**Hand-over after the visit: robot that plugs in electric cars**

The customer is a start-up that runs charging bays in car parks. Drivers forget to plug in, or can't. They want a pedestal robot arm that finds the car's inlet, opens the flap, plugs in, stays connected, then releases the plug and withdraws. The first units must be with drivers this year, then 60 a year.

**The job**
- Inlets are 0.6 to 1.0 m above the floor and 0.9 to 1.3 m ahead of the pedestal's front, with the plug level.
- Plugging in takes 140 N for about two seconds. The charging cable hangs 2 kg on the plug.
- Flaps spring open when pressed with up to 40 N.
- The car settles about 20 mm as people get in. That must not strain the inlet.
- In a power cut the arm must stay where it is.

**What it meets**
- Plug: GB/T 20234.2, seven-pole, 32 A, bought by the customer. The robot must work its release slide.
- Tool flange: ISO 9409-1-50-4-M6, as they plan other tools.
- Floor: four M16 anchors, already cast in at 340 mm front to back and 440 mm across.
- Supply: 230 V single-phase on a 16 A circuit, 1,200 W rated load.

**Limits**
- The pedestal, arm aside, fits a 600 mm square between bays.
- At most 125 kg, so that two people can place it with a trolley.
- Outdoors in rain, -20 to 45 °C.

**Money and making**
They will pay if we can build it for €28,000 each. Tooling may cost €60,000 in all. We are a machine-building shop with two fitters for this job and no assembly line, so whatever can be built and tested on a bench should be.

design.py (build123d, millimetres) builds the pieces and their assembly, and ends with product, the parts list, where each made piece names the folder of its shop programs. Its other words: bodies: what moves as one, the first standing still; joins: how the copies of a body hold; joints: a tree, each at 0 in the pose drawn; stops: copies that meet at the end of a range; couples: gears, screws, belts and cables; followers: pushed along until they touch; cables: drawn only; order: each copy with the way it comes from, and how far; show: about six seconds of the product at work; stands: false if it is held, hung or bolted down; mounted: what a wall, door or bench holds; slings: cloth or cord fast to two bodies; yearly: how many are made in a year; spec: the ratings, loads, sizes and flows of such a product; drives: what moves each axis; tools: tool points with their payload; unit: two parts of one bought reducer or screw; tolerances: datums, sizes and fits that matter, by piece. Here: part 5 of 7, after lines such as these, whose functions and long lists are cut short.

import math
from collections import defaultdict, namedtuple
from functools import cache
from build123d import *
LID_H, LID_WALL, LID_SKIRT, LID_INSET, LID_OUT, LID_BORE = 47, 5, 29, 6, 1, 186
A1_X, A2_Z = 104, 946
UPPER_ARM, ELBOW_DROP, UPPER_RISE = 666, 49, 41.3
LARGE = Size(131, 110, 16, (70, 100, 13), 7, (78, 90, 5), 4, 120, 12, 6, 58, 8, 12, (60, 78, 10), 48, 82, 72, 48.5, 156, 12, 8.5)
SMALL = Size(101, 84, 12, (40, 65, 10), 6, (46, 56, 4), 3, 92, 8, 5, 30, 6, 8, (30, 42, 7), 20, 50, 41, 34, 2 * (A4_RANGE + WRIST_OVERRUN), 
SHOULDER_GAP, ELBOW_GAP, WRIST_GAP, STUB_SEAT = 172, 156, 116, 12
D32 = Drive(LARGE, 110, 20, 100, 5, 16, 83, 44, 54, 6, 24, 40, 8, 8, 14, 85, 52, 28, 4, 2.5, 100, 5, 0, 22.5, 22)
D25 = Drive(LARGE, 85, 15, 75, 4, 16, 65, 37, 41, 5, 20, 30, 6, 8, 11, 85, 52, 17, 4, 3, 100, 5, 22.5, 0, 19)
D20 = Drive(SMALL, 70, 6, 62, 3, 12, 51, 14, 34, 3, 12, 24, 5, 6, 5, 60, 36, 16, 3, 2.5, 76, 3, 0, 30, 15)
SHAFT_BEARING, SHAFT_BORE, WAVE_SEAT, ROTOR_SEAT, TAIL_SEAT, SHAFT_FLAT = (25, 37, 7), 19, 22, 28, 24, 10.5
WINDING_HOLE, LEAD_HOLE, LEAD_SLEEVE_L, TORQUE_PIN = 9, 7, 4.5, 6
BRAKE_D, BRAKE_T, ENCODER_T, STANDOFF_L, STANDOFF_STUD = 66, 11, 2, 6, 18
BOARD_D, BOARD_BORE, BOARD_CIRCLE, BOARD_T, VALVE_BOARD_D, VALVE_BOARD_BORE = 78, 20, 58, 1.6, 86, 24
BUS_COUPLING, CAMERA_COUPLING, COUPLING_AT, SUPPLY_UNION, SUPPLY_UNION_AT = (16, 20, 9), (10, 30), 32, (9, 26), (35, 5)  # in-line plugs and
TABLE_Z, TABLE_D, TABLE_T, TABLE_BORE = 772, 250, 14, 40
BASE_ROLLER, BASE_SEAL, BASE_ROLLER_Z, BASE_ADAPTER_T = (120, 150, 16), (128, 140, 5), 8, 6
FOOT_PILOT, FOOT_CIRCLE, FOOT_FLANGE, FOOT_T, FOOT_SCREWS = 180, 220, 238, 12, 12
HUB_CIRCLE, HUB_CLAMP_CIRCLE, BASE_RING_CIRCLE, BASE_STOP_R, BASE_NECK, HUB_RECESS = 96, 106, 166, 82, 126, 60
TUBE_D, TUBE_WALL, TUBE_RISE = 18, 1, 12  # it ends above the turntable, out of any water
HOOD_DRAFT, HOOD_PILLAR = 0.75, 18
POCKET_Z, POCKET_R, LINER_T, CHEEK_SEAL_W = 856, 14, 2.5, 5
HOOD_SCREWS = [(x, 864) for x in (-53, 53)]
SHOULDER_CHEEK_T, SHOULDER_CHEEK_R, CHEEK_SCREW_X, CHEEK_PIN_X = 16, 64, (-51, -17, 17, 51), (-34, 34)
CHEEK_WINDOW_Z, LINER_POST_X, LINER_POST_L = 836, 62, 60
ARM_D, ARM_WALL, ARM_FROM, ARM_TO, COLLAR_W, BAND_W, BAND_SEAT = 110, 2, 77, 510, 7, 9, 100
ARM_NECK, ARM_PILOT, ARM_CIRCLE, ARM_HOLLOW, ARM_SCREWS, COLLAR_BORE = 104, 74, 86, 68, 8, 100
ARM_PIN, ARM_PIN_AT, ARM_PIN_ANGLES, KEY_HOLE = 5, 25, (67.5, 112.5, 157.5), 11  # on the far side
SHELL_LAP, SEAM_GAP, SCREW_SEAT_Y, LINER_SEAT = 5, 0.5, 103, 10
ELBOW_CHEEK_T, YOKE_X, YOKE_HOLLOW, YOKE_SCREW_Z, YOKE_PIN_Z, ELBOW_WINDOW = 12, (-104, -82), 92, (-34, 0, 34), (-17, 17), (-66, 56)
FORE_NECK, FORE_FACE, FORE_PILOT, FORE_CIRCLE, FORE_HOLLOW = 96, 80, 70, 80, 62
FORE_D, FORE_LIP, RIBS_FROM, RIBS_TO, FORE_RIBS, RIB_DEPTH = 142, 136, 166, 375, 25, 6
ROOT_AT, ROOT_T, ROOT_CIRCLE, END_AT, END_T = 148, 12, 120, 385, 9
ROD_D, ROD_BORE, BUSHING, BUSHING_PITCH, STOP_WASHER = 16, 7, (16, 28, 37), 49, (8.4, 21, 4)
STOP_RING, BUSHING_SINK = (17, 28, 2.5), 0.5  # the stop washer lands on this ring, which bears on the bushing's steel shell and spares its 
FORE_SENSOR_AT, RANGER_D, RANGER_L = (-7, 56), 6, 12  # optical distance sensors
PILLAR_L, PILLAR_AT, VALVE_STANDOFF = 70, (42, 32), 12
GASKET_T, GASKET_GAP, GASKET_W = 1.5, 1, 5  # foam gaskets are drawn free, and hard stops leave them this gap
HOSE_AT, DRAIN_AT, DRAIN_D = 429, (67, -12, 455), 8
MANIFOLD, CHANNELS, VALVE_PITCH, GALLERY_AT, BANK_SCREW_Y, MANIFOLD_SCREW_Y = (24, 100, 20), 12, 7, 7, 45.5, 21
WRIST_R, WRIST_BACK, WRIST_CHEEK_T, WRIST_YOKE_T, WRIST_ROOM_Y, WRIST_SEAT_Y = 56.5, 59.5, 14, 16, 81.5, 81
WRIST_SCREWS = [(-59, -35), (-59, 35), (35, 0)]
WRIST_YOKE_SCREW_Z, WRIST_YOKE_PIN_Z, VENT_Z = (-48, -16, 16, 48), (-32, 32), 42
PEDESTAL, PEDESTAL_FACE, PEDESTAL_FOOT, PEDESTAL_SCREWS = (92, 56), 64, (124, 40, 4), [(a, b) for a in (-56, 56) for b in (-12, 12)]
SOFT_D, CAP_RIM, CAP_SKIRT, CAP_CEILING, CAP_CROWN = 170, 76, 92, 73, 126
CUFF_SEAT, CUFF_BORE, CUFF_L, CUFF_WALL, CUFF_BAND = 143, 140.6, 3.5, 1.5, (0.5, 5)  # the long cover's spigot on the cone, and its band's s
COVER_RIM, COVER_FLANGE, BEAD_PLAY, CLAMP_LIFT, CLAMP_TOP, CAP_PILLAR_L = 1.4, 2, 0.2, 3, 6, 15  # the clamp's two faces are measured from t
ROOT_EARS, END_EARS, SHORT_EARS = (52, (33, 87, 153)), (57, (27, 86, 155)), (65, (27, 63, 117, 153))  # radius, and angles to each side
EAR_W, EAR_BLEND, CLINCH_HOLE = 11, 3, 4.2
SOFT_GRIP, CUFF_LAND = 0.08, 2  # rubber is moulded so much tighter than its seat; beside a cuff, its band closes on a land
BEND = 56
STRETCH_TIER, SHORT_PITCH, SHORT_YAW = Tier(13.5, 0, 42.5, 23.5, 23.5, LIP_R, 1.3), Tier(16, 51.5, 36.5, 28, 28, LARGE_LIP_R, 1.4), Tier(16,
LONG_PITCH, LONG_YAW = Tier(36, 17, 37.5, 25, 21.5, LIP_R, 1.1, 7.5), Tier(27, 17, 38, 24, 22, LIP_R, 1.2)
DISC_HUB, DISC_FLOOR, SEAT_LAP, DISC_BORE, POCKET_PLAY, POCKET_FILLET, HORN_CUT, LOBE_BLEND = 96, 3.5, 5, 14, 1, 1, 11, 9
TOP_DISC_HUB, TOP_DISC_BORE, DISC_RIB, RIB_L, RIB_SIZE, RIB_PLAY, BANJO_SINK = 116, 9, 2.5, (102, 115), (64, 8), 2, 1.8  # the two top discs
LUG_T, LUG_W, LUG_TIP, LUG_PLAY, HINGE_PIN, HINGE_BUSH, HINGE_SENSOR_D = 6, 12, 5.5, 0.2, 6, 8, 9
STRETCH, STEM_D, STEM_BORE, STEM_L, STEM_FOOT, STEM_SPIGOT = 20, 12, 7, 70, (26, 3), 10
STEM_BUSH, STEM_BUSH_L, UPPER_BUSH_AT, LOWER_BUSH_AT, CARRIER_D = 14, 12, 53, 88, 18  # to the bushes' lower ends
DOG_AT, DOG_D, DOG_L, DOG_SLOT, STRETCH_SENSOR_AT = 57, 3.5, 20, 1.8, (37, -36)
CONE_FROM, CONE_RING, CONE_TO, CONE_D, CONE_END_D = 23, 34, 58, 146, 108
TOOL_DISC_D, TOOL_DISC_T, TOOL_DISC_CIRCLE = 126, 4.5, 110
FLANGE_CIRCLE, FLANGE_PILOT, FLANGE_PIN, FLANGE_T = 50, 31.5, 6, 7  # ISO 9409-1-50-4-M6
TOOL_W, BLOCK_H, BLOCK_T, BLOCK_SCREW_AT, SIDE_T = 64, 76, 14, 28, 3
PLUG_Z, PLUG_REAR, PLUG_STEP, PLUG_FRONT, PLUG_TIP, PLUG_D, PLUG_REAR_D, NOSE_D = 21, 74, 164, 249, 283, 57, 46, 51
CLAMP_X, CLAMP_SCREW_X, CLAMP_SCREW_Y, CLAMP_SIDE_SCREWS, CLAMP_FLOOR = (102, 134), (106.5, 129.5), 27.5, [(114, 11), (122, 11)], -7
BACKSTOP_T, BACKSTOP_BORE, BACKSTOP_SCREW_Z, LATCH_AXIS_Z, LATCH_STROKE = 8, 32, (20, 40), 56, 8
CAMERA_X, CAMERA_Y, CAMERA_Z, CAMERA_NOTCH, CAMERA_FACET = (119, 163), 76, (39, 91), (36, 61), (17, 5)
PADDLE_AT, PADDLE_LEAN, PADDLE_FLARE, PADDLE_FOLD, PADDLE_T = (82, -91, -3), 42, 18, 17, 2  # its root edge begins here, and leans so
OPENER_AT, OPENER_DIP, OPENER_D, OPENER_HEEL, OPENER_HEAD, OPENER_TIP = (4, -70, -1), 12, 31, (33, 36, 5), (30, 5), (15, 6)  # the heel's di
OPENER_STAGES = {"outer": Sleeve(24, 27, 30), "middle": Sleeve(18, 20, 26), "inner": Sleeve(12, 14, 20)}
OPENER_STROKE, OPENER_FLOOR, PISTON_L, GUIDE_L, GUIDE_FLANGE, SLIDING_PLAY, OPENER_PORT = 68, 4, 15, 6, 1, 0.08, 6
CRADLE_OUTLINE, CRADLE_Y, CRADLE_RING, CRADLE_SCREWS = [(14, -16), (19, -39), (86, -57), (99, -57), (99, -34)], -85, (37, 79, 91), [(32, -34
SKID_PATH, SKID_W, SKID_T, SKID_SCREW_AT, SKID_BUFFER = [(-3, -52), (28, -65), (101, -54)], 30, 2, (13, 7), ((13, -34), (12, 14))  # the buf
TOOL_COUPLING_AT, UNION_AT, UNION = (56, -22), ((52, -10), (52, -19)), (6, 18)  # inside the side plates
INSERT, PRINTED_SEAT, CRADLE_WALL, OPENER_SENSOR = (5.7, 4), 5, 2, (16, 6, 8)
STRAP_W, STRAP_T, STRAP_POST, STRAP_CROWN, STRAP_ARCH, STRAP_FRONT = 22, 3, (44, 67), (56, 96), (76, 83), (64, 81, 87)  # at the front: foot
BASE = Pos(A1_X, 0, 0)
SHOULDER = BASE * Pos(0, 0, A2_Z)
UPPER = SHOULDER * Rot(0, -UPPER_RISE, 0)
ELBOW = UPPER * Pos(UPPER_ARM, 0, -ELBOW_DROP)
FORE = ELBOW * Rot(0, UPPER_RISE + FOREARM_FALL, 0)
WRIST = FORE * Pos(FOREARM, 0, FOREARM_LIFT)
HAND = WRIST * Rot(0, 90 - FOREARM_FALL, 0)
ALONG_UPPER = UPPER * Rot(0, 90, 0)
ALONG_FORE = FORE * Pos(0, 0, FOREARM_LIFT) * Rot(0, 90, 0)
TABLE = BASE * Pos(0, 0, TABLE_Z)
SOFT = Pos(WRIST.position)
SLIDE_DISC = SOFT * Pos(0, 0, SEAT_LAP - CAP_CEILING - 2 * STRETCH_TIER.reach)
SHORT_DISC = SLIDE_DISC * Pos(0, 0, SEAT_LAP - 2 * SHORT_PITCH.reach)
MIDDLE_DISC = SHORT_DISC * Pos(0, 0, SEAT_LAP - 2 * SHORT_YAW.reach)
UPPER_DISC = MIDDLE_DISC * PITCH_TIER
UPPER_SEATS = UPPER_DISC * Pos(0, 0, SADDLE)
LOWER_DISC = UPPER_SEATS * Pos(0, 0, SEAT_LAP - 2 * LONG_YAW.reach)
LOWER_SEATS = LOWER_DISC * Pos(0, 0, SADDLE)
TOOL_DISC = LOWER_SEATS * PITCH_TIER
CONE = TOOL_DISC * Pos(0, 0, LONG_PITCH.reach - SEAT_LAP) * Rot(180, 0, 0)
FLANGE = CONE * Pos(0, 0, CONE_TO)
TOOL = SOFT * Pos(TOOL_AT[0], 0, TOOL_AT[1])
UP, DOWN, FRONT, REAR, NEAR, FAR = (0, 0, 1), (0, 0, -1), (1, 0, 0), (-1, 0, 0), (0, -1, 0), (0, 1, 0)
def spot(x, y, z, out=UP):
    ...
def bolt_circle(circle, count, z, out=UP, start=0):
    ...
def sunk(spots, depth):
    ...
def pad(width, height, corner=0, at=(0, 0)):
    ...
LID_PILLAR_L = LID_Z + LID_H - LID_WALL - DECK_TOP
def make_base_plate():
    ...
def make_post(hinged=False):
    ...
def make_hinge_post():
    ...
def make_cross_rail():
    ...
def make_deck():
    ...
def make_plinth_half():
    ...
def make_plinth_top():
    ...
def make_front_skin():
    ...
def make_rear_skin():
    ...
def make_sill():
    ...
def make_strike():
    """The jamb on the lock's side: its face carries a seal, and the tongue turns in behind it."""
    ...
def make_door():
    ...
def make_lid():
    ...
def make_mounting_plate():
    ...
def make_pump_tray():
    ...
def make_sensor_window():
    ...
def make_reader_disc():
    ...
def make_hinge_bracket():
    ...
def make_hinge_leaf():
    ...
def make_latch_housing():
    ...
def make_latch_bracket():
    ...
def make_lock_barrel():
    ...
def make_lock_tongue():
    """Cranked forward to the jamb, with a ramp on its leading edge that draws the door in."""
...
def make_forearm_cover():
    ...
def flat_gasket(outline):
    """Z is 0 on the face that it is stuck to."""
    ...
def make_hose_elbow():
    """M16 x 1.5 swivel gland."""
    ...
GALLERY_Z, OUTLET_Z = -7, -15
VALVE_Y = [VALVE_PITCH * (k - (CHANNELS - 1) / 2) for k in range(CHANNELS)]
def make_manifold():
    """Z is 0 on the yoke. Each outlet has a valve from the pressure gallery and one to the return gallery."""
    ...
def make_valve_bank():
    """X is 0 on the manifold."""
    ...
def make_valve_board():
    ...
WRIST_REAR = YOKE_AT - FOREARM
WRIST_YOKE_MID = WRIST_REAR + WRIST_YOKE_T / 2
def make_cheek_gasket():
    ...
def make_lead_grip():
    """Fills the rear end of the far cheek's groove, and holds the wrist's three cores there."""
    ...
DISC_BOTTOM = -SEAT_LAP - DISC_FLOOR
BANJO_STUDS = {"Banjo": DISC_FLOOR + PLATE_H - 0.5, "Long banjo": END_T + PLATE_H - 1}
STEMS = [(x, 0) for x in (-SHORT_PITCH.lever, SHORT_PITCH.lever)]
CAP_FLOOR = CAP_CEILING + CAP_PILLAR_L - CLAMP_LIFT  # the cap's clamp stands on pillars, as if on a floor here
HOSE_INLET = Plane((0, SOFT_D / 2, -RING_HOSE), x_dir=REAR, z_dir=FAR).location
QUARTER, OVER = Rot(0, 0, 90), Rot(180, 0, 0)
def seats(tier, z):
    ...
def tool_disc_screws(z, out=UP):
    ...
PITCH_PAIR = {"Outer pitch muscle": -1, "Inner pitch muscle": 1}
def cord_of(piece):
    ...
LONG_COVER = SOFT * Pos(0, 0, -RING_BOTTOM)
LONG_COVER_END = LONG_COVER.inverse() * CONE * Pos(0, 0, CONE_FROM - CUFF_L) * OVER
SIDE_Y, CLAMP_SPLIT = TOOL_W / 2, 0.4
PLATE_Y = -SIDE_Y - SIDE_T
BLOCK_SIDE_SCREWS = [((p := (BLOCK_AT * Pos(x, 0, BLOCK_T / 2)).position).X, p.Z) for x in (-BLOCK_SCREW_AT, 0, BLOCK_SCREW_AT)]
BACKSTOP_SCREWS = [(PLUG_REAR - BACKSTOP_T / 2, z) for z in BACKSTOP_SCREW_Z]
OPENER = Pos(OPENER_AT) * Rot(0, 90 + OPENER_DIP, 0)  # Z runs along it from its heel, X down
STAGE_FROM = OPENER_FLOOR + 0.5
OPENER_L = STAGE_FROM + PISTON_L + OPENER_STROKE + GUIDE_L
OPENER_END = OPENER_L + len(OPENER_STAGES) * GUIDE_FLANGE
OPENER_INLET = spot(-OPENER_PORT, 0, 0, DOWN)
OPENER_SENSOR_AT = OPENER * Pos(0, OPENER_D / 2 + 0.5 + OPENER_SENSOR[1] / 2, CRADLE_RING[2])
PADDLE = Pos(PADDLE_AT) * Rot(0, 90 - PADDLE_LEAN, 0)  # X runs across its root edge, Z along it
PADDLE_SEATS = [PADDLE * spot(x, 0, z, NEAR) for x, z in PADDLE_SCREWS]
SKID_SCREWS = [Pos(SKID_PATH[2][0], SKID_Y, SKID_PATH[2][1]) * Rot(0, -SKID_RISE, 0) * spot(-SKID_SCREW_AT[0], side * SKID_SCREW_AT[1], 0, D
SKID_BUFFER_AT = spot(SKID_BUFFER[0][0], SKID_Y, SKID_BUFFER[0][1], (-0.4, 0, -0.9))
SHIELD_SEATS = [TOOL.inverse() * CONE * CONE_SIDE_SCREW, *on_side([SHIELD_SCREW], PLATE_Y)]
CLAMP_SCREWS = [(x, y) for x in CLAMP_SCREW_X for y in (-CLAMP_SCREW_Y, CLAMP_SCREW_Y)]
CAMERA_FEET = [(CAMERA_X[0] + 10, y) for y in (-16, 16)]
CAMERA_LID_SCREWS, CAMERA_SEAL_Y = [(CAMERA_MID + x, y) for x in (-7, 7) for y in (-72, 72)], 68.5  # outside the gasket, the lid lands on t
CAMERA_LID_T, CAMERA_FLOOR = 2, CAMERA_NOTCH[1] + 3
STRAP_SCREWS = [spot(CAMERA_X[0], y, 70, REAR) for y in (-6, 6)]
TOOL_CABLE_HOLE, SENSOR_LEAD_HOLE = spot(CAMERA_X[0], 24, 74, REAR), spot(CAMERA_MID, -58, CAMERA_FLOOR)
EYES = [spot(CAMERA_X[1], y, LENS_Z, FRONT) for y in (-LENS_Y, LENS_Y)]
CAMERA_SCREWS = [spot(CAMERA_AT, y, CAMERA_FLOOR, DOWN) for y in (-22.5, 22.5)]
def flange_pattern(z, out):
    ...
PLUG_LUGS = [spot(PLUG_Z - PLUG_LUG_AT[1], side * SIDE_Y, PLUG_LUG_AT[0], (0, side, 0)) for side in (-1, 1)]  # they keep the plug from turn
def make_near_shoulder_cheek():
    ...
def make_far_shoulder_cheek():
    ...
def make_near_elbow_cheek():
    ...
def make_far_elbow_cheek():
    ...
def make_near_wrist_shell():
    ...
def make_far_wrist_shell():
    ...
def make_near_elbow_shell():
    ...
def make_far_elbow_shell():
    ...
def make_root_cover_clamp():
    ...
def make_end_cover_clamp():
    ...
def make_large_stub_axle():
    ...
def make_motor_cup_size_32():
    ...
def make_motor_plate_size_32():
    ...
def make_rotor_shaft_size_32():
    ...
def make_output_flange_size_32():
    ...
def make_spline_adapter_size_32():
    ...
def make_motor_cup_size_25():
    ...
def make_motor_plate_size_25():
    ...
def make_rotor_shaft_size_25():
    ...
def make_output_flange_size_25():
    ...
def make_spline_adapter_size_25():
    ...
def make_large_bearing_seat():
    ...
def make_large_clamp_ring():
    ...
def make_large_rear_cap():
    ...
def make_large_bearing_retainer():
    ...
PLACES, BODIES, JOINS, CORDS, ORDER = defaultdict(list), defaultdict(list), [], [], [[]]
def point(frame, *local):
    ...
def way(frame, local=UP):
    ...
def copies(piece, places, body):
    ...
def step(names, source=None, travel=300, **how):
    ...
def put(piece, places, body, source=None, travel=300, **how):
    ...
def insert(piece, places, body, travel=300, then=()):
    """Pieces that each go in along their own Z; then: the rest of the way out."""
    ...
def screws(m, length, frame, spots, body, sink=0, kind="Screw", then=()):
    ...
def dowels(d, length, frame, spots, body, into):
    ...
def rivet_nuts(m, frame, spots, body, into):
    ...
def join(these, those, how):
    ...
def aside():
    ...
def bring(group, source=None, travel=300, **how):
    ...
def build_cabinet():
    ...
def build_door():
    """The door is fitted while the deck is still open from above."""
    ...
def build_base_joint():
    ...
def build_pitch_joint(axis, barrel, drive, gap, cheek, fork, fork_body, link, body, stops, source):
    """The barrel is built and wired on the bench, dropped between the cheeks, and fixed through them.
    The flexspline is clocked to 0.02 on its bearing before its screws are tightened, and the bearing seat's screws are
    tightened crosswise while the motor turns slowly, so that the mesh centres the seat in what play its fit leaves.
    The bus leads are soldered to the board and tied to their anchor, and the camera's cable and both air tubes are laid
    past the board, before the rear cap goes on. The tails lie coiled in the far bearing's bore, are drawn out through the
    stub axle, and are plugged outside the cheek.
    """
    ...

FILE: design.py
def build_shoulder():
    body = "turret"
    aside()
    table = put("Turntable", TABLE, body)
    put("Near shoulder cheek", SHOULDER, body, UP)
    put("Far shoulder cheek", SHOULDER, body, UP)
    dowels(6, 24, TABLE, [spot(x, y, 0, DOWN) for x in CHEEK_PIN_X for y in (-CHEEK_Y, CHEEK_Y)], body, table)
    screws(8, 20, TABLE, [spot(x, y, 0, DOWN) for x in CHEEK_SCREW_X for y in (-CHEEK_Y, CHEEK_Y)], body, 8.2)
    bring("shoulder fork", UP)
    screws(8, 25, TABLE, bolt_circle(HUB_CIRCLE, 8, TABLE_T, start=22.5), body)
    insert("Liner pillar", [TABLE * Pos(x, 0, TABLE_T) for x in (-LINER_POST_X, LINER_POST_X)], body)
    insert("Hood pillar", [BASE * s for side in (-1, 1) for s in on_side(HOOD_SCREWS, side * (SHOULDER_GAP / 2 + SHOULDER_CHEEK_T))], body)
    for side, cheek in ((-1, "Near"), (1, "Far")):
        join(put("Cheek seal", TABLE * Pos(0, side * (SHOULDER_GAP + CHEEK_SEAL_W) / 2, 0), body, UP), [f"{cheek} shoulder cheek-1"], "glue")
    cover = put("Shoulder cover", TABLE, body, UP)
    for side in (-1, 1):
        screws(4, 8, BASE, on_side(HOOD_SCREWS, side * HOOD_SCREW_Y), body, kind="Button screw")
    put("Pocket liner", TABLE, body, UP)
    screws(4, 20, BASE, [spot(x, 0, POCKET_Z + 0.3 + LINER_T) for x in (-LINER_POST_X, LINER_POST_X)], body, kind="Button screw")
    build_pitch_joint("A2", "Shoulder barrel", D32, SHOULDER_GAP, SHOULDER_CHEEK_T, SHOULDER, body, UPPER, "upper arm", SHOULDER_STOPS, UP)
    for side in (-1, 1):
        at = TABLE * on_hood(0, A2_Z, side)
        bezel = insert("Cap bezel", [at], body)
        join(bezel, cover, "snap")
        join(insert("Shoulder cap", [at], body), bezel, "glue")


def build_upper_arm():
    body, along = "upper arm", way(ALONG_UPPER)
    put("Trim band", ALONG_UPPER * Pos(0, 0, ARM_FROM - BAND_W), body, along)
    aside()
    tube = put("Arm tube", ALONG_UPPER * ARM_TUBE_AT, body)
    for piece, at, pins, source in zip(("Arm collar", "Elbow collar"), COLLARS_AT, ARM_PINS, (DOWN, UP)):
        collar = put(piece, ALONG_UPPER * at, body, way(ALONG_UPPER, source))
        join(collar, tube, "glue")
        dowels(ARM_PIN, 10, ALONG_UPPER, pins, body, collar)
    bring("arm tube", along)
    insert("Screw M6x20", [ALONG_UPPER * s for s in bolt_circle(ARM_CIRCLE, ARM_SCREWS, ARM_FROM + 10)], body, ARM_TO - ARM_FROM + 20)
    aside()
    yoke = put("Elbow yoke", ELBOW, body)
    join(put("Arm bulkhead", ELBOW * spot(BULKHEAD_AT, 0, ELBOW_DROP, FRONT), body, way(ALONG_UPPER, DOWN)), yoke, "press")
    put("Trim band", ALONG_UPPER * Pos(0, 0, ARM_TO), body, way(ALONG_UPPER, DOWN))
    for piece, side in (("Near elbow cheek", -1), ("Far elbow cheek", 1)):
        y = side * (ELBOW_GAP / 2 + ELBOW_CHEEK_T)
        put(piece, ELBOW, body, (0, side, 0))
        dowels(6, 24, ELBOW, on_side([(YOKE_MID, ELBOW_DROP + z) for z in YOKE_PIN_Z], y), body, yoke)
        screws(8, 20, ELBOW, on_side([(YOKE_MID, ELBOW_DROP + z) for z in YOKE_SCREW_Z], y), body, 6)
    bring("elbow fork", along)
    screws(6, 25, ELBOW * Pos(0, 0, ELBOW_DROP), YOKE_SCREWS, body, YOKE_SINK)
    put("Elbow liner", ELBOW, body, along)
    screws(4, 20, ELBOW, LINER_SCREWS, body, -LINER_SEAT)
    build_pitch_joint("A3", "Elbow barrel", D25, ELBOW_GAP, ELBOW_CHEEK_T, ELBOW, body, FORE, "forearm", ELBOW_STOPS, way(ELBOW, (0.8, 0, -0.6)))
    for piece, side in (("Near elbow shell", -1), ("Far elbow shell", 1)):
        put(piece, ELBOW, body, (0, side, 0))
        screws(4, 20, ELBOW, on_side(elbow_screws(side), side * SCREW_SEAT_Y), body)


def wind_cord(piece, muscles, at, *bodies):
    """It is wound on while the muscle is lightly blown up, and each hitch is sealed with a drop of polyurethane."""
    cord = put(piece, at, bodies[0], in_place="wound")
    join(cord, muscles, "tie")
    CORDS.append([*cord, *bodies])


def clamp_with_stops(piece, stop, floor, ears, body, source):
    """Its clinched stops land on the floor when the cover's flange is squeezed by a fifth."""
    aside()
    clamp = put(piece, floor, body)
    join(insert(stop, [floor * s for s in ear_holes(ears, CLAMP_TOP, DOWN)], body, 10), clamp, "press")
    bring(piece.lower(), source)


def build_forearm():
    at, body, slider, along = ALONG_FORE, "forearm", "wrist fork", way(ALONG_FORE)
    put("Forearm cone", at, body, along)
    screws(5, 16, at, bolt_circle(FORE_CIRCLE, ARM_SCREWS, FORE_FACE + 7, start=22.5), body)
    aside()
    put("Root plate", at, body)
    sleeves = put("Guide sleeve", [at * g for g in GUIDES], body, along)
    screws(4, 12, at, [g * s for g in GUIDES for s in sleeve_screws(ROOT_AT)], body, 4)
    for m in FORE_MUSCLES:
        top, root = at * m * Pos(0, 0, END_AT), at * m * Pos(0, 0, ROOT_FACE)
        aside()
        muscle = put("Forearm muscle", top, body)
        aside()
        plate = put("Forearm muscle plate", root, body)
        join(put("Muscle core", at * m, body, along), plate, "glue")
        bring(f"core of {muscle[0].lower()}", way(at, DOWN))
        aside()
        far_plate = put("Forearm muscle plate", top * OVER, slider)
        join(put("Inner core", at * m, slider, way(at, DOWN)), far_plate, "glue")
        bring(f"inner core of {muscle[0].lower()}", along)
        join(muscle, plate + far_plate, "press")
        wind_cord("Forearm muscle cord", muscle, top, body, slider)
        bring(muscle[0].lower(), along)
    screws(6, 16, at, [m * spot(0, 0, ROOT_AT, DOWN) for m in FORE_MUSCLES], body, 2)
    bring("forearm guides", along)
    screws(5, 16, at, bolt_circle(ROOT_CIRCLE, 6, ROOT_FACE, start=30), body, 5.5)
    for k, (guide, sleeve) in enumerate(zip(GUIDES, sleeves), 1):
        aside()
        put("Guide rod", at * guide, slider)
        put("Stop washer", at * guide * Pos(0, 0, ROD_FROM - STOP_WASHER[2]), slider, way(at, DOWN))
        screws(8, 16, at * guide, [spot(0, 0, ROD_FROM - STOP_WASHER[2], DOWN)], slider)
        put("Stop ring", at * guide * Pos(0, 0, STOP_RING_AT), body, along)
        for z in (BUSHING_AT, BUSHING_AT + BUSHING_PITCH):
            join(put("Ball bushing", at * guide * Pos(0, 0, z), body, along), [sleeve], "glue")
        bring(f"guide rod {k}", along)
    cover = put("Forearm cover", at, body, along)
    clamp_with_stops("Root cover clamp", "Clinch spacer", at * Pos(0, 0, ROOT_FACE), ROOT_EARS, body, along)
    screws(3, 12, at, ear_holes(ROOT_EARS, ROOT_FACE + CLAMP_TOP), body)
    clamp_with_stops("End cover clamp", "Clinch standoff", at * Pos(0, 0, END_AT) * OVER, END_EARS, slider, along)
    join(cover, ["Forearm cone-1"] + (end := put("End plate", at, slider, along)), "press")
    screws(3, 16, at, ear_holes(END_EARS, END_FACE), slider)
    screws(8, 20, at, [g * Pos(0, 0, END_FACE) for g in GUIDES], slider)
    insert("Long banjo", [at * m * Pos(0, 0, END_FACE) for m in FORE_MUSCLES], slider)
    join(put("Distance sensor", at * Pos(*FORE_SENSOR_AT, END_AT), slider, along), end, "glue")
    insert("Valve board standoff", [at * s for s in valve_board_screws(END_FACE)], slider)
    put("Valve board", at * Pos(0, 0, END_FACE + VALVE_STANDOFF), slider, along)
    screws(3, 6, at, valve_board_screws(END_FACE + VALVE_STANDOFF + BOARD_T), slider)
    insert("Fork pillar", [at * Pos(x, y, END_FACE) for x, y in PILLARS], slider)
    join(put("Neck gasket", at * Pos(0, 0, END_FACE), slider, along), end, "glue")

    face, block_at = WRIST_REAR + WRIST_YOKE_T, at * Pos(0, 0, YOKE_AT)
    aside()
    put("Manifold", block_at, slider)
    for side, piece, end in ((-1, "Valve bank", "Gallery plug"), (1, "Vent bank", "Exhaust valve")):
        bank = block_at * Rot(0, 0, 90 - 90 * side) * Pos(MANIFOLD[0] / 2, 0, 0)
        put(piece, bank, slider, way(bank, FRONT))
        screws(3, 10, bank, [spot(4, y, OUTLET_Z, FRONT) for y in (-BANK_SCREW_Y, BANK_SCREW_Y)], slider)
        insert("Supply elbow", [block_at * Plane((side * GALLERY_AT, MANIFOLD[1] / 2, GALLERY_Z), x_dir=UP, z_dir=FAR).location], slider)
        insert(end, [block_at * spot(side * GALLERY_AT, -MANIFOLD[1] / 2, GALLERY_Z, NEAR)], slider)
    insert("Tube barb", [block_at * spot(0, y, -MANIFOLD[2], DOWN) for y in VALVE_Y], slider)
    yoke = put("Wrist yoke", WRIST, slider, along)
    screws(4, 16, WRIST, [spot(face, y, 0, FRONT) for y in (-MANIFOLD_SCREW_Y, MANIFOLD_SCREW_Y)], slider, 6)
    insert("Breather vent", [WRIST * spot(face, 0, VENT_Z, FRONT)], slider)
    for piece, side in (("Near wrist cheek", -1), ("Far wrist cheek", 1)):
        y = side * (WRIST_GAP / 2 + WRIST_CHEEK_T)
        put(piece, WRIST, slider, (0, side, 0))
        dowels(4, 20, WRIST, on_side([(WRIST_YOKE_MID, z) for z in WRIST_YOKE_PIN_Z], y), slider, yoke)
        screws(5, 20, WRIST, on_side([(WRIST_YOKE_MID, z) for z in WRIST_YOKE_SCREW_Z], y), slider, WRIST_HEAD_SINK)
    bring("wrist fork", along)
    screws(6, 20, WRIST, [spot(face, y, z, FRONT) for z, y in PILLARS], slider, 6.5)
    build_pitch_joint("A4", "Wrist barrel", D20, WRIST_GAP, WRIST_CHEEK_T, WRIST, slider, HAND, "soft cap", WRIST_STOPS, along)
    join(put("Lead grip", WRIST, slider, FAR), ["Far wrist cheek-1"], "glue")
    join(insert("Yoke gasket", [WRIST * Rot(angle, 0, 0) * Pos(WRIST_YOKE_MID, 0, WRIST_BACK) for angle in (0, 180)], slider, 20), yoke, "glue")
    for side, which in ((-1, "Near"), (1, "Far")):
        cheek = WRIST * Plane((0, side * (WRIST_GAP / 2 + WRIST_CHEEK_T), 0), x_dir=FRONT, z_dir=(0, side, 0)).location
        join(insert("Cheek gasket", [cheek], slider), [f"{which} wrist cheek-1"], "glue")
        aside()
        shell = put(f"{which} wrist shell", WRIST, slider)
        if side < 0:
            join(insert("Drain plug", [at * DRAIN], slider), shell, "glue")
        else:
            insert("Hose fitting", [at * HOSE_OUTLET], slider)
            put("Gland nut", at * HOSE_OUTLET * Pos(0, 0, -HOSE_SEAT - 3), slider, NEAR)
        bring(f"{which.lower()} wrist shell", (0, side, 0))
        screws(3, 16, WRIST, on_side(WRIST_SCREWS, side * WRIST_SEAT_Y), slider)


def ports(stage):
    """The banjos under a disc; where a lug stands in the way, their tubes leave sideways."""
    floor = {"Tool disc": TOOL_DISC_T, "Middle disc": DISC_FLOOR}.get(stage.disc, DISC_FLOOR + DISC_RIB - BANJO_SINK)
    return [s * OVER * (Pos() if stage.disc in ("Tool disc", "Short disc", "Slide disc") else QUARTER) for s in seats(stage.tier, -SEAT_LAP - floor)]


# The spine from its tool end. Disc, its place and body; then the tier above it: joint, sizes, muscles, and the place and body of their upper seats
Stage = namedtuple("Stage", "disc at body joint tier muscles top upper")
STAGES = [Stage("Tool disc", TOOL_DISC, "tool", "lower pitch", LONG_PITCH, tuple(PITCH_PAIR), LOWER_SEATS, "lower disc"),
          Stage("Lower disc", LOWER_DISC * QUARTER, "lower disc", "long yaw", LONG_YAW, ("Yaw muscle",) * 2, UPPER_SEATS * QUARTER, "upper disc"),
          Stage("Upper disc", UPPER_DISC, "upper disc", "upper pitch", LONG_PITCH, tuple(PITCH_PAIR), MIDDLE_DISC, "middle ring"),
          Stage("Middle disc", MIDDLE_DISC * QUARTER, "middle ring", "short yaw", SHORT_YAW, ("Short muscle",) * 2, SHORT_DISC * QUARTER, "short disc"),
          Stage("Short disc", SHORT_DISC, "short disc", "short pitch", SHORT_PITCH, ("Short pitch muscle",) * 2, SLIDE_DISC, "slide disc"),
          Stage("Slide disc", SLIDE_DISC * QUARTER, "slide disc", "soft stretch", STRETCH_TIER, ("Stretch muscle",) * 2, SOFT * Pos(0, 0, -CAP_CEILING) * QUARTER, "soft cap")]
GROMMETS = {"Slide disc": "Small spine grommet", "Short disc": "Small spine grommet", "Upper disc": "Long spine grommet", "Lower disc": "Long spine grommet"}
TIERS = {}  # joint: its muscles, and the disc that they move


def hinge_ends(stage):
    """On the inner faces of a disc's upper lugs, looking outward."""
    return [stage.at * spot(0, side * stage.tier.lug_at, stage.tier.reach - SEAT_LAP, (0, side, 0)) for side in (-1, 1)]


def build_stage(stage):
    """A disc with its bushes, its sensor, and the two muscles that stand on it."""
    at, body, tier = stage.at, stage.body, stage.tier
    disc, muscles = put(stage.disc, at, body), []
    underside = -SEAT_LAP - {"Tool disc": TOOL_DISC_T, "Middle disc": DISC_FLOOR}.get(stage.disc, DISC_FLOOR + DISC_RIB)
    join(insert(GROMMETS.get(stage.disc, "Spine grommet"), [at * Pos(0, 0, underside)], body), disc, "glue")
    if tier.lug_at:
        join(insert("Hinge bush", hinge_ends(stage), body, 10), disc, "press")
        join(insert("Hinge sensor", [hinge_ends(stage)[0] * OVER], body, 8, [way(at, (0, 0, 60))]), disc, "glue")
    else:
        join(insert("Distance sensor", [at * Pos(*STRETCH_SENSOR_AT, DISC_FLOOR - 3)], body), disc, "glue")
    plate = "Large muscle plate" if tier is SHORT_PITCH else "Muscle plate"
    for piece, side in zip(stage.muscles, (-1, 1)):
        top, foot = stage.top * Pos(side * tier.lever, 0, 0), at * Pos(side * tier.lever, 0, -SEAT_LAP)
        aside()
        muscles += put(piece, top, stage.upper)
        join(muscles[-1:], put(plate, top * OVER, stage.upper, way(top)) + put(plate, foot, body, way(foot, DOWN)), "press")
        if tier is not LONG_PITCH:
            wind_cord(f"{piece} cord", muscles[-1:], top * Rot(0, 0, 180 * (side < 0)), stage.upper, body)
        bring(muscles[-1].lower(), way(at))
    if tier is LONG_PITCH:
        wind_cord("Pitch lacing", muscles, stage.top, stage.upper, body)
    insert("Banjo", [at * port for port in ports(stage)], body)
    TIERS[stage.joint] = muscles, disc
    return disc


def build_soft_section():
    """Stacked on the bench from the tool's end, and screwed to the wrist as one unit; each muscle comes out with two screws."""
    join(put("Stem bush", [SOFT * Pos(x, y, -UPPER_BUSH_AT) for x, y in STEMS], "soft cap", DOWN), ["Wrist barrel-1"], "press")
    aside()
    build_stage(STAGES[0])
    for below, stage in zip(STAGES, STAGES[1:]):
        aside()
        disc = build_stage(stage)
        if stage.disc == "Middle disc":
            join(ring_copy := put("Middle ring", SOFT, stage.body, DOWN), disc, "glue")
        bring(stage.disc.lower(), way(stage.at))
        if stage.disc == "Slide disc":
            put("Stretch stem", [SLIDE_DISC * Pos(x, y, DISC_FLOOR) * QUARTER for x, y in STEMS], stage.body, UP)
            screws(6, 80, SLIDE_DISC, [spot(x, y, DISC_FLOOR + STEM_L) for x, y in STEMS], stage.body)
        else:
            screws(6, 10, below.top, seats(below.tier, DISC_FLOOR), stage.body, kind="Button screw")
        for end, sensed in zip(hinge_ends(below), (True, False)):
            aside()
            pin = put("Hinge pin", end * Pos(0, 0, LUG_PLAY), stage.body)
            if sensed:
                join(put("Hinge magnet", end * Pos(0, 0, LUG_PLAY) * OVER, stage.body, way(end, DOWN)), pin, "glue")
            bring(pin[0].lower(), way(end), 100)
            join(pin, disc, "press")
    insert("Hose fitting", [SOFT * HOSE_INLET], "middle ring")
    aside()
    cap = put("Soft cap", SOFT, "soft cap")
    for x, y in STEMS:
        join(carrier := put("Bush carrier", SOFT * Pos(x, y, 0), "soft cap", DOWN), cap, "press")
        join(put("Stem bush", SOFT * Pos(x, y, -LOWER_BUSH_AT), "soft cap", DOWN), carrier, "press")
    insert("Cap pillar", [SOFT * s for s in ear_holes(SHORT_EARS, -CAP_CEILING, DOWN)], "soft cap")
    cover = put("Short cover", SOFT, "middle ring", DOWN)
    put("Upper cover clamp", cap_floor := SOFT * Pos(0, 0, -CAP_FLOOR) * OVER, "soft cap", DOWN)
    screws(3, 8, cap_floor, ear_holes(SHORT_EARS, CLAMP_TOP), "soft cap", kind="Button screw")
    clamp_with_stops("Lower cover clamp", "Clinch standoff", MIDDLE_DISC * Pos(0, 0, -SEAT_LAP), SHORT_EARS, "middle ring", DOWN)
    bring("soft cap", UP)
    join(cover, ring_copy + cap, "press")
    for side in (-1, 1):
        screws(3, 8, MIDDLE_DISC, [s for s in ear_holes(SHORT_EARS, DISC_BOTTOM, DOWN) if side * s.position.Y > 0], "middle ring", then=[(0, 0, -17), (0, side * SOFT_D, 0)])
    screws(6, 10, STAGES[-1].top, seats(STRETCH_TIER, DISC_FLOOR), "soft cap", kind="Button screw")

    cover = put("Long cover", LONG_COVER, "middle ring", way(TOOL_DISC * Rot(0, -15, 0), DOWN), turn={"at": point(LONG_COVER, -LONG_COVER_END.position.Z / math.sin(math.radians(BEND)), 0, 0), "axis": NEAR, "angle": BEND + 12})
    join(cover, put("Spreader band", LONG_COVER, "middle ring", in_place="wound"), "clamp")
    cone = put("Tool cone", CONE, "tool", way(CONE))
    screws(4, 12, CONE, tool_disc_screws(LONG_PITCH.reach + TOOL_DISC_T + 7), "tool")
    join(cover, ring_copy + cone, "press")
    join(cover + cone, put("Cuff band", CONE * Pos(0, 0, CONE_FROM + CUFF_LAND - CUFF_BAND[1]), "tool", in_place="wound"), "clamp")
    bring("soft section", DOWN)
    screws(5, 12, SOFT, [spot(x, y, PEDESTAL_FOOT[2] - PEDESTAL_FACE) for x, y in PEDESTAL_SCREWS], "soft cap")
    insert("Dog screw", [SOFT * spot(x, STEM_D / 2 - DOG_SLOT + 0.2 + DOG_L, -DOG_AT, FAR) for x, _ in STEMS], "soft cap", DOG_L + 6)


def inside_plate(at, side):
    """For the couplings that let the tool come off its flange; Y runs along the plug."""
    return TOOL * Plane((at[0], side * SIDE_Y, at[1]), x_dir=(0, 0, -side), z_dir=(0, -side, 0)).location

def build_tool():
    body, forward = "tool", way(FLANGE)
    head = put("Tool block", FLANGE, body, forward)
    dowels(FLANGE_PIN, 20, FLANGE, [spot(FLANGE_CIRCLE / 2, 0, 12)], body, head)
    screws(6, 16, FLANGE, flange_pattern(BLOCK_T, UP), body, 6.5)
    aside()
    put("Backstop", TOOL, body)
    latch = TOOL * spot(PLUG_REAR - BACKSTOP_T, 0, LATCH_AXIS_Z, FRONT)
    step(copies("Latch cylinder", latch, body) + copies("Latch pusher", latch, "latch pusher"), REAR)
    bring("backstop", UP)
    put("Lower clamp", TOOL, body, DOWN)
    for side, which in ((-1, "Near"), (1, "Far")):
        aside()
        plate = put(f"{which} side plate", TOOL, body)
        if side < 0:
            rivet_nuts(4, TOOL, on_side(CRADLE_SCREWS, PLATE_Y), body, plate)
        piece, places = ("Tube union", UNION_AT) if side < 0 else ("Camera coupling", [TOOL_COUPLING_AT])
        join(insert(piece, [inside_plate(at, side) for at in places], body), plate, "glue")
        bring(plate[0].lower(), (0, side, 0))
        screws(4, 10, TOOL, on_side(BLOCK_SIDE_SCREWS + BACKSTOP_SCREWS, side * (SIDE_Y + SIDE_T)), body, kind="Button screw")
        screws(4, 8, TOOL, on_side(CLAMP_SIDE_SCREWS, side * (SIDE_Y + SIDE_T)), body, kind="Button screw")
    plug_at = TOOL * Pos(0, 0, PLUG_Z) * Rot(0, 90, 0)
    plug = copies("Charging plug", plug_at, body)
    step(plug + copies("Plug release", plug_at, "plug release"), FRONT)
    screws(3, 8, plug_at, PLUG_LUGS, body, -SIDE_T, "Button screw")
    join(plug, put("Upper clamp", TOOL, body, UP) + ["Lower clamp-1"], "clamp")
    screws(3, 30, TOOL, [spot(x, y, CAMERA_NOTCH[1]) for x, y in CLAMP_SCREWS], body, 20)
    aside()
    box = put("Camera box", TOOL, body)
    join(insert("Lead sleeve", [TOOL * s for s in sunk([TOOL_CABLE_HOLE, SENSOR_LEAD_HOLE], LEAD_SLEEVE_L)], body) + put("Camera window", TOOL, body, FRONT), box, "glue")
    for eye in EYES:
        join(bezel := insert("Lens bezel", [TOOL * eye], body), box, "glue")
        join(insert("Lens glass", [TOOL * eye], body), bezel, "glue")
    put("Depth camera", TOOL, body, UP)
    screws(3, 6, TOOL, CAMERA_SCREWS, body, -3)
    bring("camera", UP)
    screws(4, 10, TOOL, [spot(x, y, CAMERA_FLOOR) for x, y in CAMERA_FEET], body)
    lid = TOOL * Pos(0, 0, CAMERA_Z[1] - CAMERA_LID_T)
    join(put("Camera gasket", lid * Pos(0, 0, -GASKET_GAP), body, UP), box, "glue")
    put("Camera lid", lid, body, UP)
    screws(3, 8, lid, [spot(x, y, CAMERA_LID_T) for x, y in CAMERA_LID_SCREWS], body, kind="Button screw")
    put("Cable guard", TOOL, body, UP)
    screws(3, 8, TOOL, STRAP_SCREWS, body, -STRAP_T)


def build_telescope():
    """From the barrel inward: each stage gets its seal and goes into the next larger one, whose bush is then bonded in round it."""
    at, pistons, along = TOOL * OPENER, TOOL * OPENER * Pos(0, 0, STAGE_FROM), way(OPENER)
    aside()
    put("Opener barrel", at, "tool")
    for k, stage in enumerate(OPENER_STAGES):
        (holder, holder_body), (piece, body) = OPENER_PARTS[k:k + 2]
        aside()
        put(piece, pistons, body)
        put(f"Opener {stage} seal", pistons, body, way(OPENER, DOWN), 20)
        bring(f"{stage} stage", along)
        join(put(f"Opener {stage} bush", at * Pos(0, 0, OPENER_L + k * GUIDE_FLANGE), holder_body, along), [f"{holder}-1"], "glue")
    bring("telescope", way(OPENER, DOWN))


def build_opener():
    body, at = "tool", TOOL * OPENER
    aside()
    cradle = put("Opener cradle", TOOL, body)
    join(insert("Insert M3", [TOOL * s for s in sunk([*sunk(SKID_SCREWS, SKID_T), SKID_BUFFER_AT], INSERT[0])], body, 20), cradle, "press")
    build_telescope()
    join(["Opener barrel-1"] + insert("Opener sensor", [TOOL * OPENER_SENSOR_AT], body), cradle, "glue")
    insert("Tube barb", [at * OPENER_INLET], body)
    insert("Opener head", [at * Pos(0, 0, OPENER_END)], "flap opener")
    insert("Opener tip", [at * Pos(0, 0, OPENER_END + OPENER_HEAD[1])], "flap opener")
    insert("Skid buffer", [TOOL * SKID_BUFFER_AT], body)
    put("Skid", TOOL, body, DOWN)
    screws(3, 8, TOOL, SKID_SCREWS, body, kind="Button screw")
    bring("opener", NEAR)
    screws(4, 16, TOOL, on_side(CRADLE_SCREWS, PLATE_Y - PRINTED_SEAT), body, then=[(0, -50, 0)])
    aside()
    shield = put("Shield", TOOL, body)
    join(insert("Insert M3", [TOOL * s for s in sunk(PADDLE_SEATS, INSERT[0])], body, 20), shield, "press")
    put("Flap paddle", TOOL * PADDLE, body, NEAR)
    screws(3, 8, TOOL, PADDLE_SEATS, body, -PADDLE_T, "Button screw")
    bring("shield", NEAR)
    for seat, length in zip(SHIELD_SEATS, (12, 16)):
        screws(4, length, TOOL, [seat], body, -PRINTED_SEAT, then=[(0, -50, 0)])


OPENER_PARTS = [("Opener barrel", "tool"), ("Opener outer stage", "opener outer stage"), ("Opener middle stage", "opener middle stage"), ("Opener inner stage", "flap opener")]
DRIVE_NAMES = {D32: "size 32", D25: "size 25", D20: "size 20"}
RAIL_DEVICES = ({"Isolator": (18, 85, 72), "Breaker": (36, 85, 72), "Surge protector": (18, 90, 68), "Safety relay": (23, 100, 110), "Contactor": (45, 80, 80), "Drive fuse": (18, 85, 72), "Terminal block": (72, 60, 48)},
                {"Drive supply": (110, 125, 135), "Control supply": (40, 125, 113), "Computer": (60, 140, 110), "Fuse module": (18, 90, 70), "Release button": (18, 85, 72)})

build_cabinet()
build_door()
build_base_joint()
build_shoulder()
build_upper_arm()
build_forearm()
build_soft_section()
build_tool()
build_opener()


if __name__ == "__main__":
    assembly = Compound(children=[
        *[at * make_base_plate() for at in PLACES["Base plate"]],  # Base plate
        *[at * make_hinge_post() for at in PLACES["Hinge post"]],  # Hinge post
        *[at * make_post() for at in PLACES["Post"]],  # Post
        *[at * make_plinth_top() for at in PLACES["Plinth top"]],  # Plinth top
        *[at * rivet_nut(4) for at in PLACES["Rivet nut M4"]],  # Rivet nut M4
        *[at * rivet_nut(5) for at in PLACES["Rivet nut M5"]],  # Rivet nut M5
        *[at * make_plinth_half() for at in PLACES["Plinth half"]],  # Plinth half
        *[at * make_cross_rail() for at in PLACES["Cross rail"]],  # Cross rail
        *[at * make_strike() for at in PLACES["Strike"]],  # Strike
        *[at * make_earth_stud() for at in PLACES["Earth stud"]],  # Earth stud
        *[at * make_deck() for at in PLACES["Deck"]],  # Deck
        *[at * make_front_skin() for at in PLACES["Front skin"]],  # Front skin
        *[at * make_rear_skin() for at in PLACES["Rear skin"]],  # Rear skin
        *[at * make_sill() for at in PLACES["Sill"]],  # Sill
        *[at * make_sensor_window() for at in PLACES["Sensor window"]],  # Sensor window
        *[at * sensor_module(70, 26, 14) for at in PLACES["Presence sensor"]],  # Presence sensor
        *[at * make_reader_disc() for at in PLACES["Reader disc"]],  # Reader disc
        *[at * sensor_module(60, 60, 10) for at in PLACES["Card reader"]],  # Card reader
        *[at * make_fan() for at in PLACES["Fan"]],  # Fan
        *[at * make_louvre() for at in PLACES["Louvre"]],  # Louvre
        *[at * make_air_filter() for at in PLACES["Air filter"]],  # Air filter
        *[at * make_stop_button() for at in PLACES["Stop button"]],  # Stop button
        *[at * standoff(22, 27, 5, 0, 5) for at in PLACES["Button nut"]],  # Button nut
        *[at * make_reservoir() for at in PLACES["Reservoir"]],  # Reservoir
        *[at * make_mounting_plate() for at in PLACES["Mounting plate"]],  # Mounting plate
        *[at * make_din_rail() for at in PLACES["DIN rail"]],  # DIN rail
        *[at * rail_device(*RAIL_DEVICES[0]["Isolator"]) for at in PLACES["Isolator"]],  # Isolator
        *[at * rail_device(*RAIL_DEVICES[0]["Breaker"]) for at in PLACES["Breaker"]],  # Breaker
        *[at * rail_device(*RAIL_DEVICES[0]["Surge protector"]) for at in PLACES["Surge protector"]],  # Surge protector
        *[at * rail_device(*RAIL_DEVICES[0]["Safety relay"]) for at in PLACES["Safety relay"]],  # Safety relay
        *[at * rail_device(*RAIL_DEVICES[0]["Contactor"]) for at in PLACES["Contactor"]],  # Contactor
        *[at * rail_device(*RAIL_DEVICES[0]["Drive fuse"]) for at in PLACES["Drive fuse"]],  # Drive fuse
        *[at * rail_device(*RAIL_DEVICES[0]["Terminal block"]) for at in PLACES["Terminal block"]],  # Terminal block
        *[at * rail_device(*RAIL_DEVICES[1]["Drive supply"]) for at in PLACES["Drive supply"]],  # Drive supply
        *[at * rail_device(*RAIL_DEVICES[1]["Control supply"]) for at in PLACES["Control supply"]],  # Control supply
        *[at * rail_device(*RAIL_DEVICES[1]["Computer"]) for at in PLACES["Computer"]],  # Computer
        *[at * rail_device(*RAIL_DEVICES[1]["Fuse module"]) for at in PLACES["Fuse module"]],  # Fuse module
        *[at * rail_device(*RAIL_DEVICES[1]["Release button"]) for at in PLACES["Release button"]],  # Release button
        *[at * make_filter_regulator() for at in PLACES["Filter regulator"]],  # Filter regulator
        *[at * make_heater() for at in PLACES["Heater"]],  # Heater
        *[at * make_brake_chopper() for at in PLACES["Brake chopper"]],  # Brake chopper
        *[at * make_dump_valve() for at in PLACES["Dump valve"]],  # Dump valve
        *[at * make_pump_tray() for at in PLACES["Pump tray"]],  # Pump tray
        *[at * make_pump() for at in PLACES["Compressor"]],  # Compressor
        *[at * make_pump() for at in PLACES["Vacuum pump"]],  # Vacuum pump
        *[at * make_tray_grommet() for at in PLACES["Tray grommet"]],  # Tray grommet
        *[at * make_hinge_bracket() for at in PLACES["Hinge bracket"]],  # Hinge bracket
        *[at * make_hinge_leaf() for at in PLACES["Hinge leaf"]],  # Hinge leaf
        *[at * make_jamb_seal() for at in PLACES["Jamb seal"]],  # Jamb seal
        *[at * make_door_edge_seal() for at in PLACES["Door edge seal"]],  # Door edge seal
        *[at * make_door() for at in PLACES["Door"]],  # Door
        *[at * make_flush_stud() for at in PLACES["Flush stud"]],  # Flush stud
        *[at * make_hinge_seal() for at in PLACES["Hinge seal"]],  # Hinge seal
        *[at * make_latch_housing() for at in PLACES["Latch housing"]],  # Latch housing
        *[at * make_lock_barrel() for at in PLACES["Lock barrel"]],  # Lock barrel
        *[at * make_latch_bracket() for at in PLACES["Latch bracket"]],  # Latch bracket
        *[at * standoff(3, 5.5, 2.4, 0, 2.4) for at in PLACES["Nut M3"]],  # Nut M3
        *[at * make_lock_tongue() for at in PLACES["Lock tongue"]],  # Lock tongue
        *[at * make_base_housing() for at in PLACES["Base housing"]],  # Base housing
        *[at * make_motor_cup_size_25() for at in PLACES["Motor cup size 25"]],  # Motor cup size 25
        *[at * plain_ring(7.4, WINDING_HOLE - 0.04, LEAD_SLEEVE_L) for at in PLACES["Winding sleeve"]],  # Winding sleeve
        *[at * plain_ring(33.5, 36.8, 1) for at in PLACES["Wave spring"]],  # Wave spring
        *[at * race(SHAFT_BEARING, True) for at in PLACES["Shaft bearing inner ring"]],  # Shaft bearing inner ring
        *[at * race(SHAFT_BEARING, False) for at in PLACES["Shaft bearing outer ring"]],  # Shaft bearing outer ring
        *[at * stator(D25) for at in PLACES["Stator size 25"]],  # Stator size 25
        *[at * make_rotor_shaft_size_25() for at in PLACES["Rotor shaft size 25"]],  # Rotor shaft size 25
        *[at * rotor(D25) for at in PLACES["Rotor size 25"]],  # Rotor size 25
        *[at * make_large_bearing_retainer() for at in PLACES["Large bearing retainer"]],  # Large bearing retainer
        *[at * make_motor_plate_size_25() for at in PLACES["Motor plate size 25"]],  # Motor plate size 25
        *[at * wave_generator(D25) for at in PLACES["A1 wave generator"]],  # A1 wave generator
        *[at * circular_spline(D25) for at in PLACES["A1 circular spline"]],  # A1 circular spline
        *[at * make_brake_disc() for at in PLACES["A1 brake disc"]],  # A1 brake disc
        *[at * make_brake_body() for at in PLACES["A1 brake body"]],  # A1 brake body
        *[at * make_encoder_disc() for at in PLACES["Motor encoder disc"]],  # Motor encoder disc
        *[at * make_encoder_body() for at in PLACES["Motor encoder body"]],  # Motor encoder body
        *[at * standoff(3, 5.5, STANDOFF_L, STANDOFF_STUD, 5) for at in PLACES["Board standoff"]],  # Board standoff
        *[at * make_driver_board() for at in PLACES["Driver board"]],  # Driver board
        *[at * make_lead_anchor() for at in PLACES["Lead anchor"]],  # Lead anchor
        *[at * make_cable_tie() for at in PLACES["Cable tie"]],  # Cable tie
        *[at * make_base_hub() for at in PLACES["Base hub"]],  # Base hub
        *[at * race(BASE_ROLLER, True) for at in PLACES["Base crossed roller inner ring"]],  # Base crossed roller inner ring
        *[at * race(BASE_ROLLER, False) for at in PLACES["Base crossed roller outer ring"]],  # Base crossed roller outer ring
        *[at * make_base_adapter() for at in PLACES["Base adapter"]],  # Base adapter
        *[at * flexspline(D25) for at in PLACES["A1 flexspline"]],  # A1 flexspline
        *[at * make_cable_tube() for at in PLACES["Cable tube"]],  # Cable tube
        *[at * make_v_ring() for at in PLACES["Tube seal"]],  # Tube seal
        *[at * make_base_clamp_ring() for at in PLACES["Base clamp ring"]],  # Base clamp ring
        *[at * lip_seal(*BASE_SEAL) for at in PLACES["Base seal"]],  # Base seal
        *[at * stop_pin(SMALL) for at in PLACES["Stop pin M8"]],  # Stop pin M8
        *[at * plain_ring(TUBE_D + 0.05, 29, 4) for at in PLACES["Base encoder ring"]],  # Base encoder ring
        *[at * make_base_cover() for at in PLACES["Base cover"]],  # Base cover
        *[at * make_read_head() for at in PLACES["Base encoder head"]],  # Base encoder head
        *[at * standoff(5, 8, LID_PILLAR_L, 8, 12) for at in PLACES["Lid pillar"]],  # Lid pillar
        *[at * plain_ring(FOOT_PILOT, FOOT_PILOT + 9, LID_WALL) for at in PLACES["Neck seal"]],  # Neck seal
        *[at * make_lid() for at in PLACES["Lid"]],  # Lid
        *[at * make_rim_seal() for at in PLACES["Rim seal"]],  # Rim seal
        *[at * plain_ring(5.3, 10, 1) for at in PLACES["Sealing washer"]],  # Sealing washer
        *[at * make_turntable() for at in PLACES["Turntable"]],  # Turntable
        *[at * make_near_shoulder_cheek() for at in PLACES["Near shoulder cheek"]],  # Near shoulder cheek
        *[at * make_far_shoulder_cheek() for at in PLACES["Far shoulder cheek"]],  # Far shoulder cheek
        *[at * standoff(4, 7, LINER_POST_L, 8, 10) for at in PLACES["Liner pillar"]],  # Liner pillar
        *[at * standoff(4, 7, HOOD_PILLAR, 8, 9) for at in PLACES["Hood pillar"]],  # Hood pillar
        *[at * make_cheek_seal() for at in PLACES["Cheek seal"]],  # Cheek seal
        *[at * make_shoulder_cover() for at in PLACES["Shoulder cover"]],  # Shoulder cover
        *[at * make_pocket_liner() for at in PLACES["Pocket liner"]],  # Pocket liner
        *[at * make_shoulder_barrel() for at in PLACES["Shoulder barrel"]],  # Shoulder barrel
        *[at * make_motor_cup_size_32() for at in PLACES["Motor cup size 32"]],  # Motor cup size 32
        *[at * stator(D32) for at in PLACES["Stator size 32"]],  # Stator size 32
        *[at * make_rotor_shaft_size_32() for at in PLACES["Rotor shaft size 32"]],  # Rotor shaft size 32
        *[at * rotor(D32) for at in PLACES["Rotor size 32"]],  # Rotor size 32
        *[at * make_shaft_plug() for at in PLACES["Shaft plug"]],  # Shaft plug
        *[at * make_motor_plate_size_32() for at in PLACES["Motor plate size 32"]],  # Motor plate size 32
        *[at * wave_generator(D32) for at in PLACES["A2 wave generator"]],  # A2 wave generator
        *[at * circular_spline(D32) for at in PLACES["A2 circular spline"]],  # A2 circular spline
        *[at * make_brake_disc() for at in PLACES["A2 brake disc"]],  # A2 brake disc
        *[at * make_brake_body() for at in PLACES["A2 brake body"]],  # A2 brake body
        *[at * make_gap_pad() for at in PLACES["Gap pad"]],  # Gap pad
        *[at * make_output_flange_size_32() for at in PLACES["Output flange size 32"]],  # Output flange size 32
        *[at * race(LARGE.roller, True) for at in PLACES["Large crossed roller inner ring"]],  # Large crossed roller inner ring
        *[at * race(LARGE.roller, False) for at in PLACES["Large crossed roller outer ring"]],  # Large crossed roller outer ring
        *[at * make_spline_adapter_size_32() for at in PLACES["Spline adapter size 32"]],  # Spline adapter size 32
        *[at * flexspline(D32) for at in PLACES["A2 flexspline"]],  # A2 flexspline
        *[at * make_large_bearing_seat() for at in PLACES["Large bearing seat"]],  # Large bearing seat
        *[at * make_large_clamp_ring() for at in PLACES["Large clamp ring"]],  # Large clamp ring
        *[at * lip_seal(*LARGE.seal) for at in PLACES["Large seal"]],  # Large seal
        *[at * make_large_rear_cap() for at in PLACES["Large rear cap"]],  # Large rear cap
        *[at * race(LARGE.far, True) for at in PLACES["Large far bearing inner ring"]],  # Large far bearing inner ring
        *[at * race(LARGE.far, False) for at in PLACES["Large far bearing outer ring"]],  # Large far bearing outer ring
        *[at * make_read_head() for at in PLACES["Large encoder head"]],  # Large encoder head
        *[at * make_heat_bridge() for at in PLACES["Heat bridge"]],  # Heat bridge
        *[at * pull_dowel(12, 40) for at in PLACES["Pull dowel 12x40"]],  # Pull dowel 12x40
        *[at * pull_dowel(6, 30) for at in PLACES["Pull dowel 6x30"]],  # Pull dowel 6x30
        *[at * make_large_stub_axle() for at in PLACES["Large stub axle"]],  # Large stub axle
        *[at * plain_ring(LARGE.far[0] - 4.95, LARGE.far[0] - 1, 4) for at in PLACES["Large encoder ring"]],  # Large encoder ring
        *[at * stop_pin(LARGE) for at in PLACES["Stop pin M12"]],  # Stop pin M12
        *[at * make_bus_coupling() for at in PLACES["Bus coupling"]],  # Bus coupling
        *[at * round_coupling(*SUPPLY_UNION) for at in PLACES["Supply union"]],  # Supply union
        *[at * round_coupling(*CAMERA_COUPLING) for at in PLACES["Camera coupling"]],  # Camera coupling
        *[at * make_cap_bezel() for at in PLACES["Cap bezel"]],  # Cap bezel
        *[at * make_shoulder_cap() for at in PLACES["Shoulder cap"]],  # Shoulder cap
        *[at * make_trim_band() for at in PLACES["Trim band"]],  # Trim band
        *[at * make_arm_collar() for at in PLACES["Arm collar"]],  # Arm collar
        *[at * make_elbow_collar() for at in PLACES["Elbow collar"]],  # Elbow collar
        *[at * make_arm_tube() for at in PLACES["Arm tube"]],  # Arm tube
        *[at * make_elbow_yoke() for at in PLACES["Elbow yoke"]],  # Elbow yoke
        *[at * make_arm_bulkhead() for at in PLACES["Arm bulkhead"]],  # Arm bulkhead
        *[at * make_near_elbow_cheek() for at in PLACES["Near elbow cheek"]],  # Near elbow cheek
        *[at * make_far_elbow_cheek() for at in PLACES["Far elbow cheek"]],  # Far elbow cheek
        *[at * make_elbow_liner() for at in PLACES["Elbow liner"]],  # Elbow liner
        *[at * make_elbow_barrel() for at in PLACES["Elbow barrel"]],  # Elbow barrel
        *[at * wave_generator(D25) for at in PLACES["A3 wave generator"]],  # A3 wave generator
        *[at * circular_spline(D25) for at in PLACES["A3 circular spline"]],  # A3 circular spline
        *[at * make_brake_disc() for at in PLACES["A3 brake disc"]],  # A3 brake disc
        *[at * make_brake_body() for at in PLACES["A3 brake body"]],  # A3 brake body
        *[at * make_output_flange_size_25() for at in PLACES["Output flange size 25"]],  # Output flange size 25
        *[at * make_spline_adapter_size_25() for at in PLACES["Spline adapter size 25"]],  # Spline adapter size 25
        *[at * flexspline(D25) for at in PLACES["A3 flexspline"]],  # A3 flexspline
        *[at * pull_dowel(12, 36) for at in PLACES["Pull dowel 12x36"]],  # Pull dowel 12x36
        *[at * make_near_elbow_shell() for at in PLACES["Near elbow shell"]],  # Near elbow shell
        *[at * make_far_elbow_shell() for at in PLACES["Far elbow shell"]],  # Far elbow shell
        *[at * make_forearm_cone() for at in PLACES["Forearm cone"]],  # Forearm cone
        *[at * make_root_plate() for at in PLACES["Root plate"]],  # Root plate
        *[at * make_guide_sleeve() for at in PLACES["Guide sleeve"]],  # Guide sleeve
        *[at * make_guide_rod() for at in PLACES["Guide rod"]],  # Guide rod
        *[at * plain_ring(*STOP_WASHER) for at in PLACES["Stop washer"]],  # Stop washer
        *[at * plain_ring(*STOP_RING) for at in PLACES["Stop ring"]],  # Stop ring
        *[at * plain_ring(ROD_D + 0.04, *BUSHING[1:]) for at in PLACES["Ball bushing"]],  # Ball bushing
        *[at * make_muscle_core() for at in PLACES["Muscle core"]],  # Muscle core
        *[at * make_inner_core() for at in PLACES["Inner core"]],  # Inner core
        *[at * make_forearm_muscle() for at in PLACES["Forearm muscle"]],  # Forearm muscle
        *[at * cord_of("Forearm muscle") for at in PLACES["Forearm muscle cord"]],  # Forearm muscle cord
        *[at * make_forearm_muscle_plate() for at in PLACES["Forearm muscle plate"]],  # Forearm muscle plate
        *[at * make_forearm_cover() for at in PLACES["Forearm cover"]],  # Forearm cover
        *[at * make_root_cover_clamp() for at in PLACES["Root cover clamp"]],  # Root cover clamp
        *[at * plain_ring(3.2, CLINCH_HOLE, CLAMP_TOP) for at in PLACES["Clinch spacer"]],  # Clinch spacer
        *[at * make_end_cover_clamp() for at in PLACES["End cover clamp"]],  # End cover clamp
        *[at * plain_ring(3, CLINCH_HOLE, CLAMP_TOP) for at in PLACES["Clinch standoff"]],  # Clinch standoff
        *[at * make_end_plate() for at in PLACES["End plate"]],  # End plate
        *[at * banjo(BANJO_STUDS["Long banjo"]) for at in PLACES["Long banjo"]],  # Long banjo
        *[at * plain_ring(0, RANGER_D - 0.05, RANGER_L) for at in PLACES["Distance sensor"]],  # Distance sensor
        *[at * standoff(3, 5.5, VALVE_STANDOFF, 6, 6) for at in PLACES["Valve board standoff"]],  # Valve board standoff
        *[at * make_valve_board() for at in PLACES["Valve board"]],  # Valve board
        *[at * standoff(6, 10, PILLAR_L, END_T, 13) for at in PLACES["Fork pillar"]],  # Fork pillar
        *[at * make_near_wrist_shell() for at in PLACES["Near wrist shell"]],  # Near wrist shell
        *[at * make_far_wrist_shell() for at in PLACES["Far wrist shell"]],  # Far wrist shell
        *[at * plain_ring(FORE_D - 2 * GASKET_W, FORE_D - 1, GASKET_T) for at in PLACES["Neck gasket"]],  # Neck gasket
        *[at * flat_gasket(pad(GASKET_W, WRIST_GAP + 2 * WRIST_CHEEK_T)) for at in PLACES["Yoke gasket"]],  # Yoke gasket
        *[at * make_cheek_gasket() for at in PLACES["Cheek gasket"]],  # Cheek gasket
        *[at * grommet(3, DRAIN_D - 0.04, 5, 12) for at in PLACES["Drain plug"]],  # Drain plug
        *[at * make_lead_grip() for at in PLACES["Lead grip"]],  # Lead grip
        *[at * make_hose_elbow() for at in PLACES["Hose fitting"]],  # Hose fitting
        *[at * standoff(16, 19, 3, 0, 3) for at in PLACES["Gland nut"]],  # Gland nut
        *[at * make_manifold() for at in PLACES["Manifold"]],  # Manifold

        *[at * make_valve_bank() for at in PLACES["Valve bank"]],  # Valve bank
        *[at * make_valve_bank() for at in PLACES["Vent bank"]],  # Vent bank
        *[at * make_supply_elbow() for at in PLACES["Supply elbow"]],  # Supply elbow
        *[at * grub_screw(5, 5) for at in PLACES["Gallery plug"]],  # Gallery plug
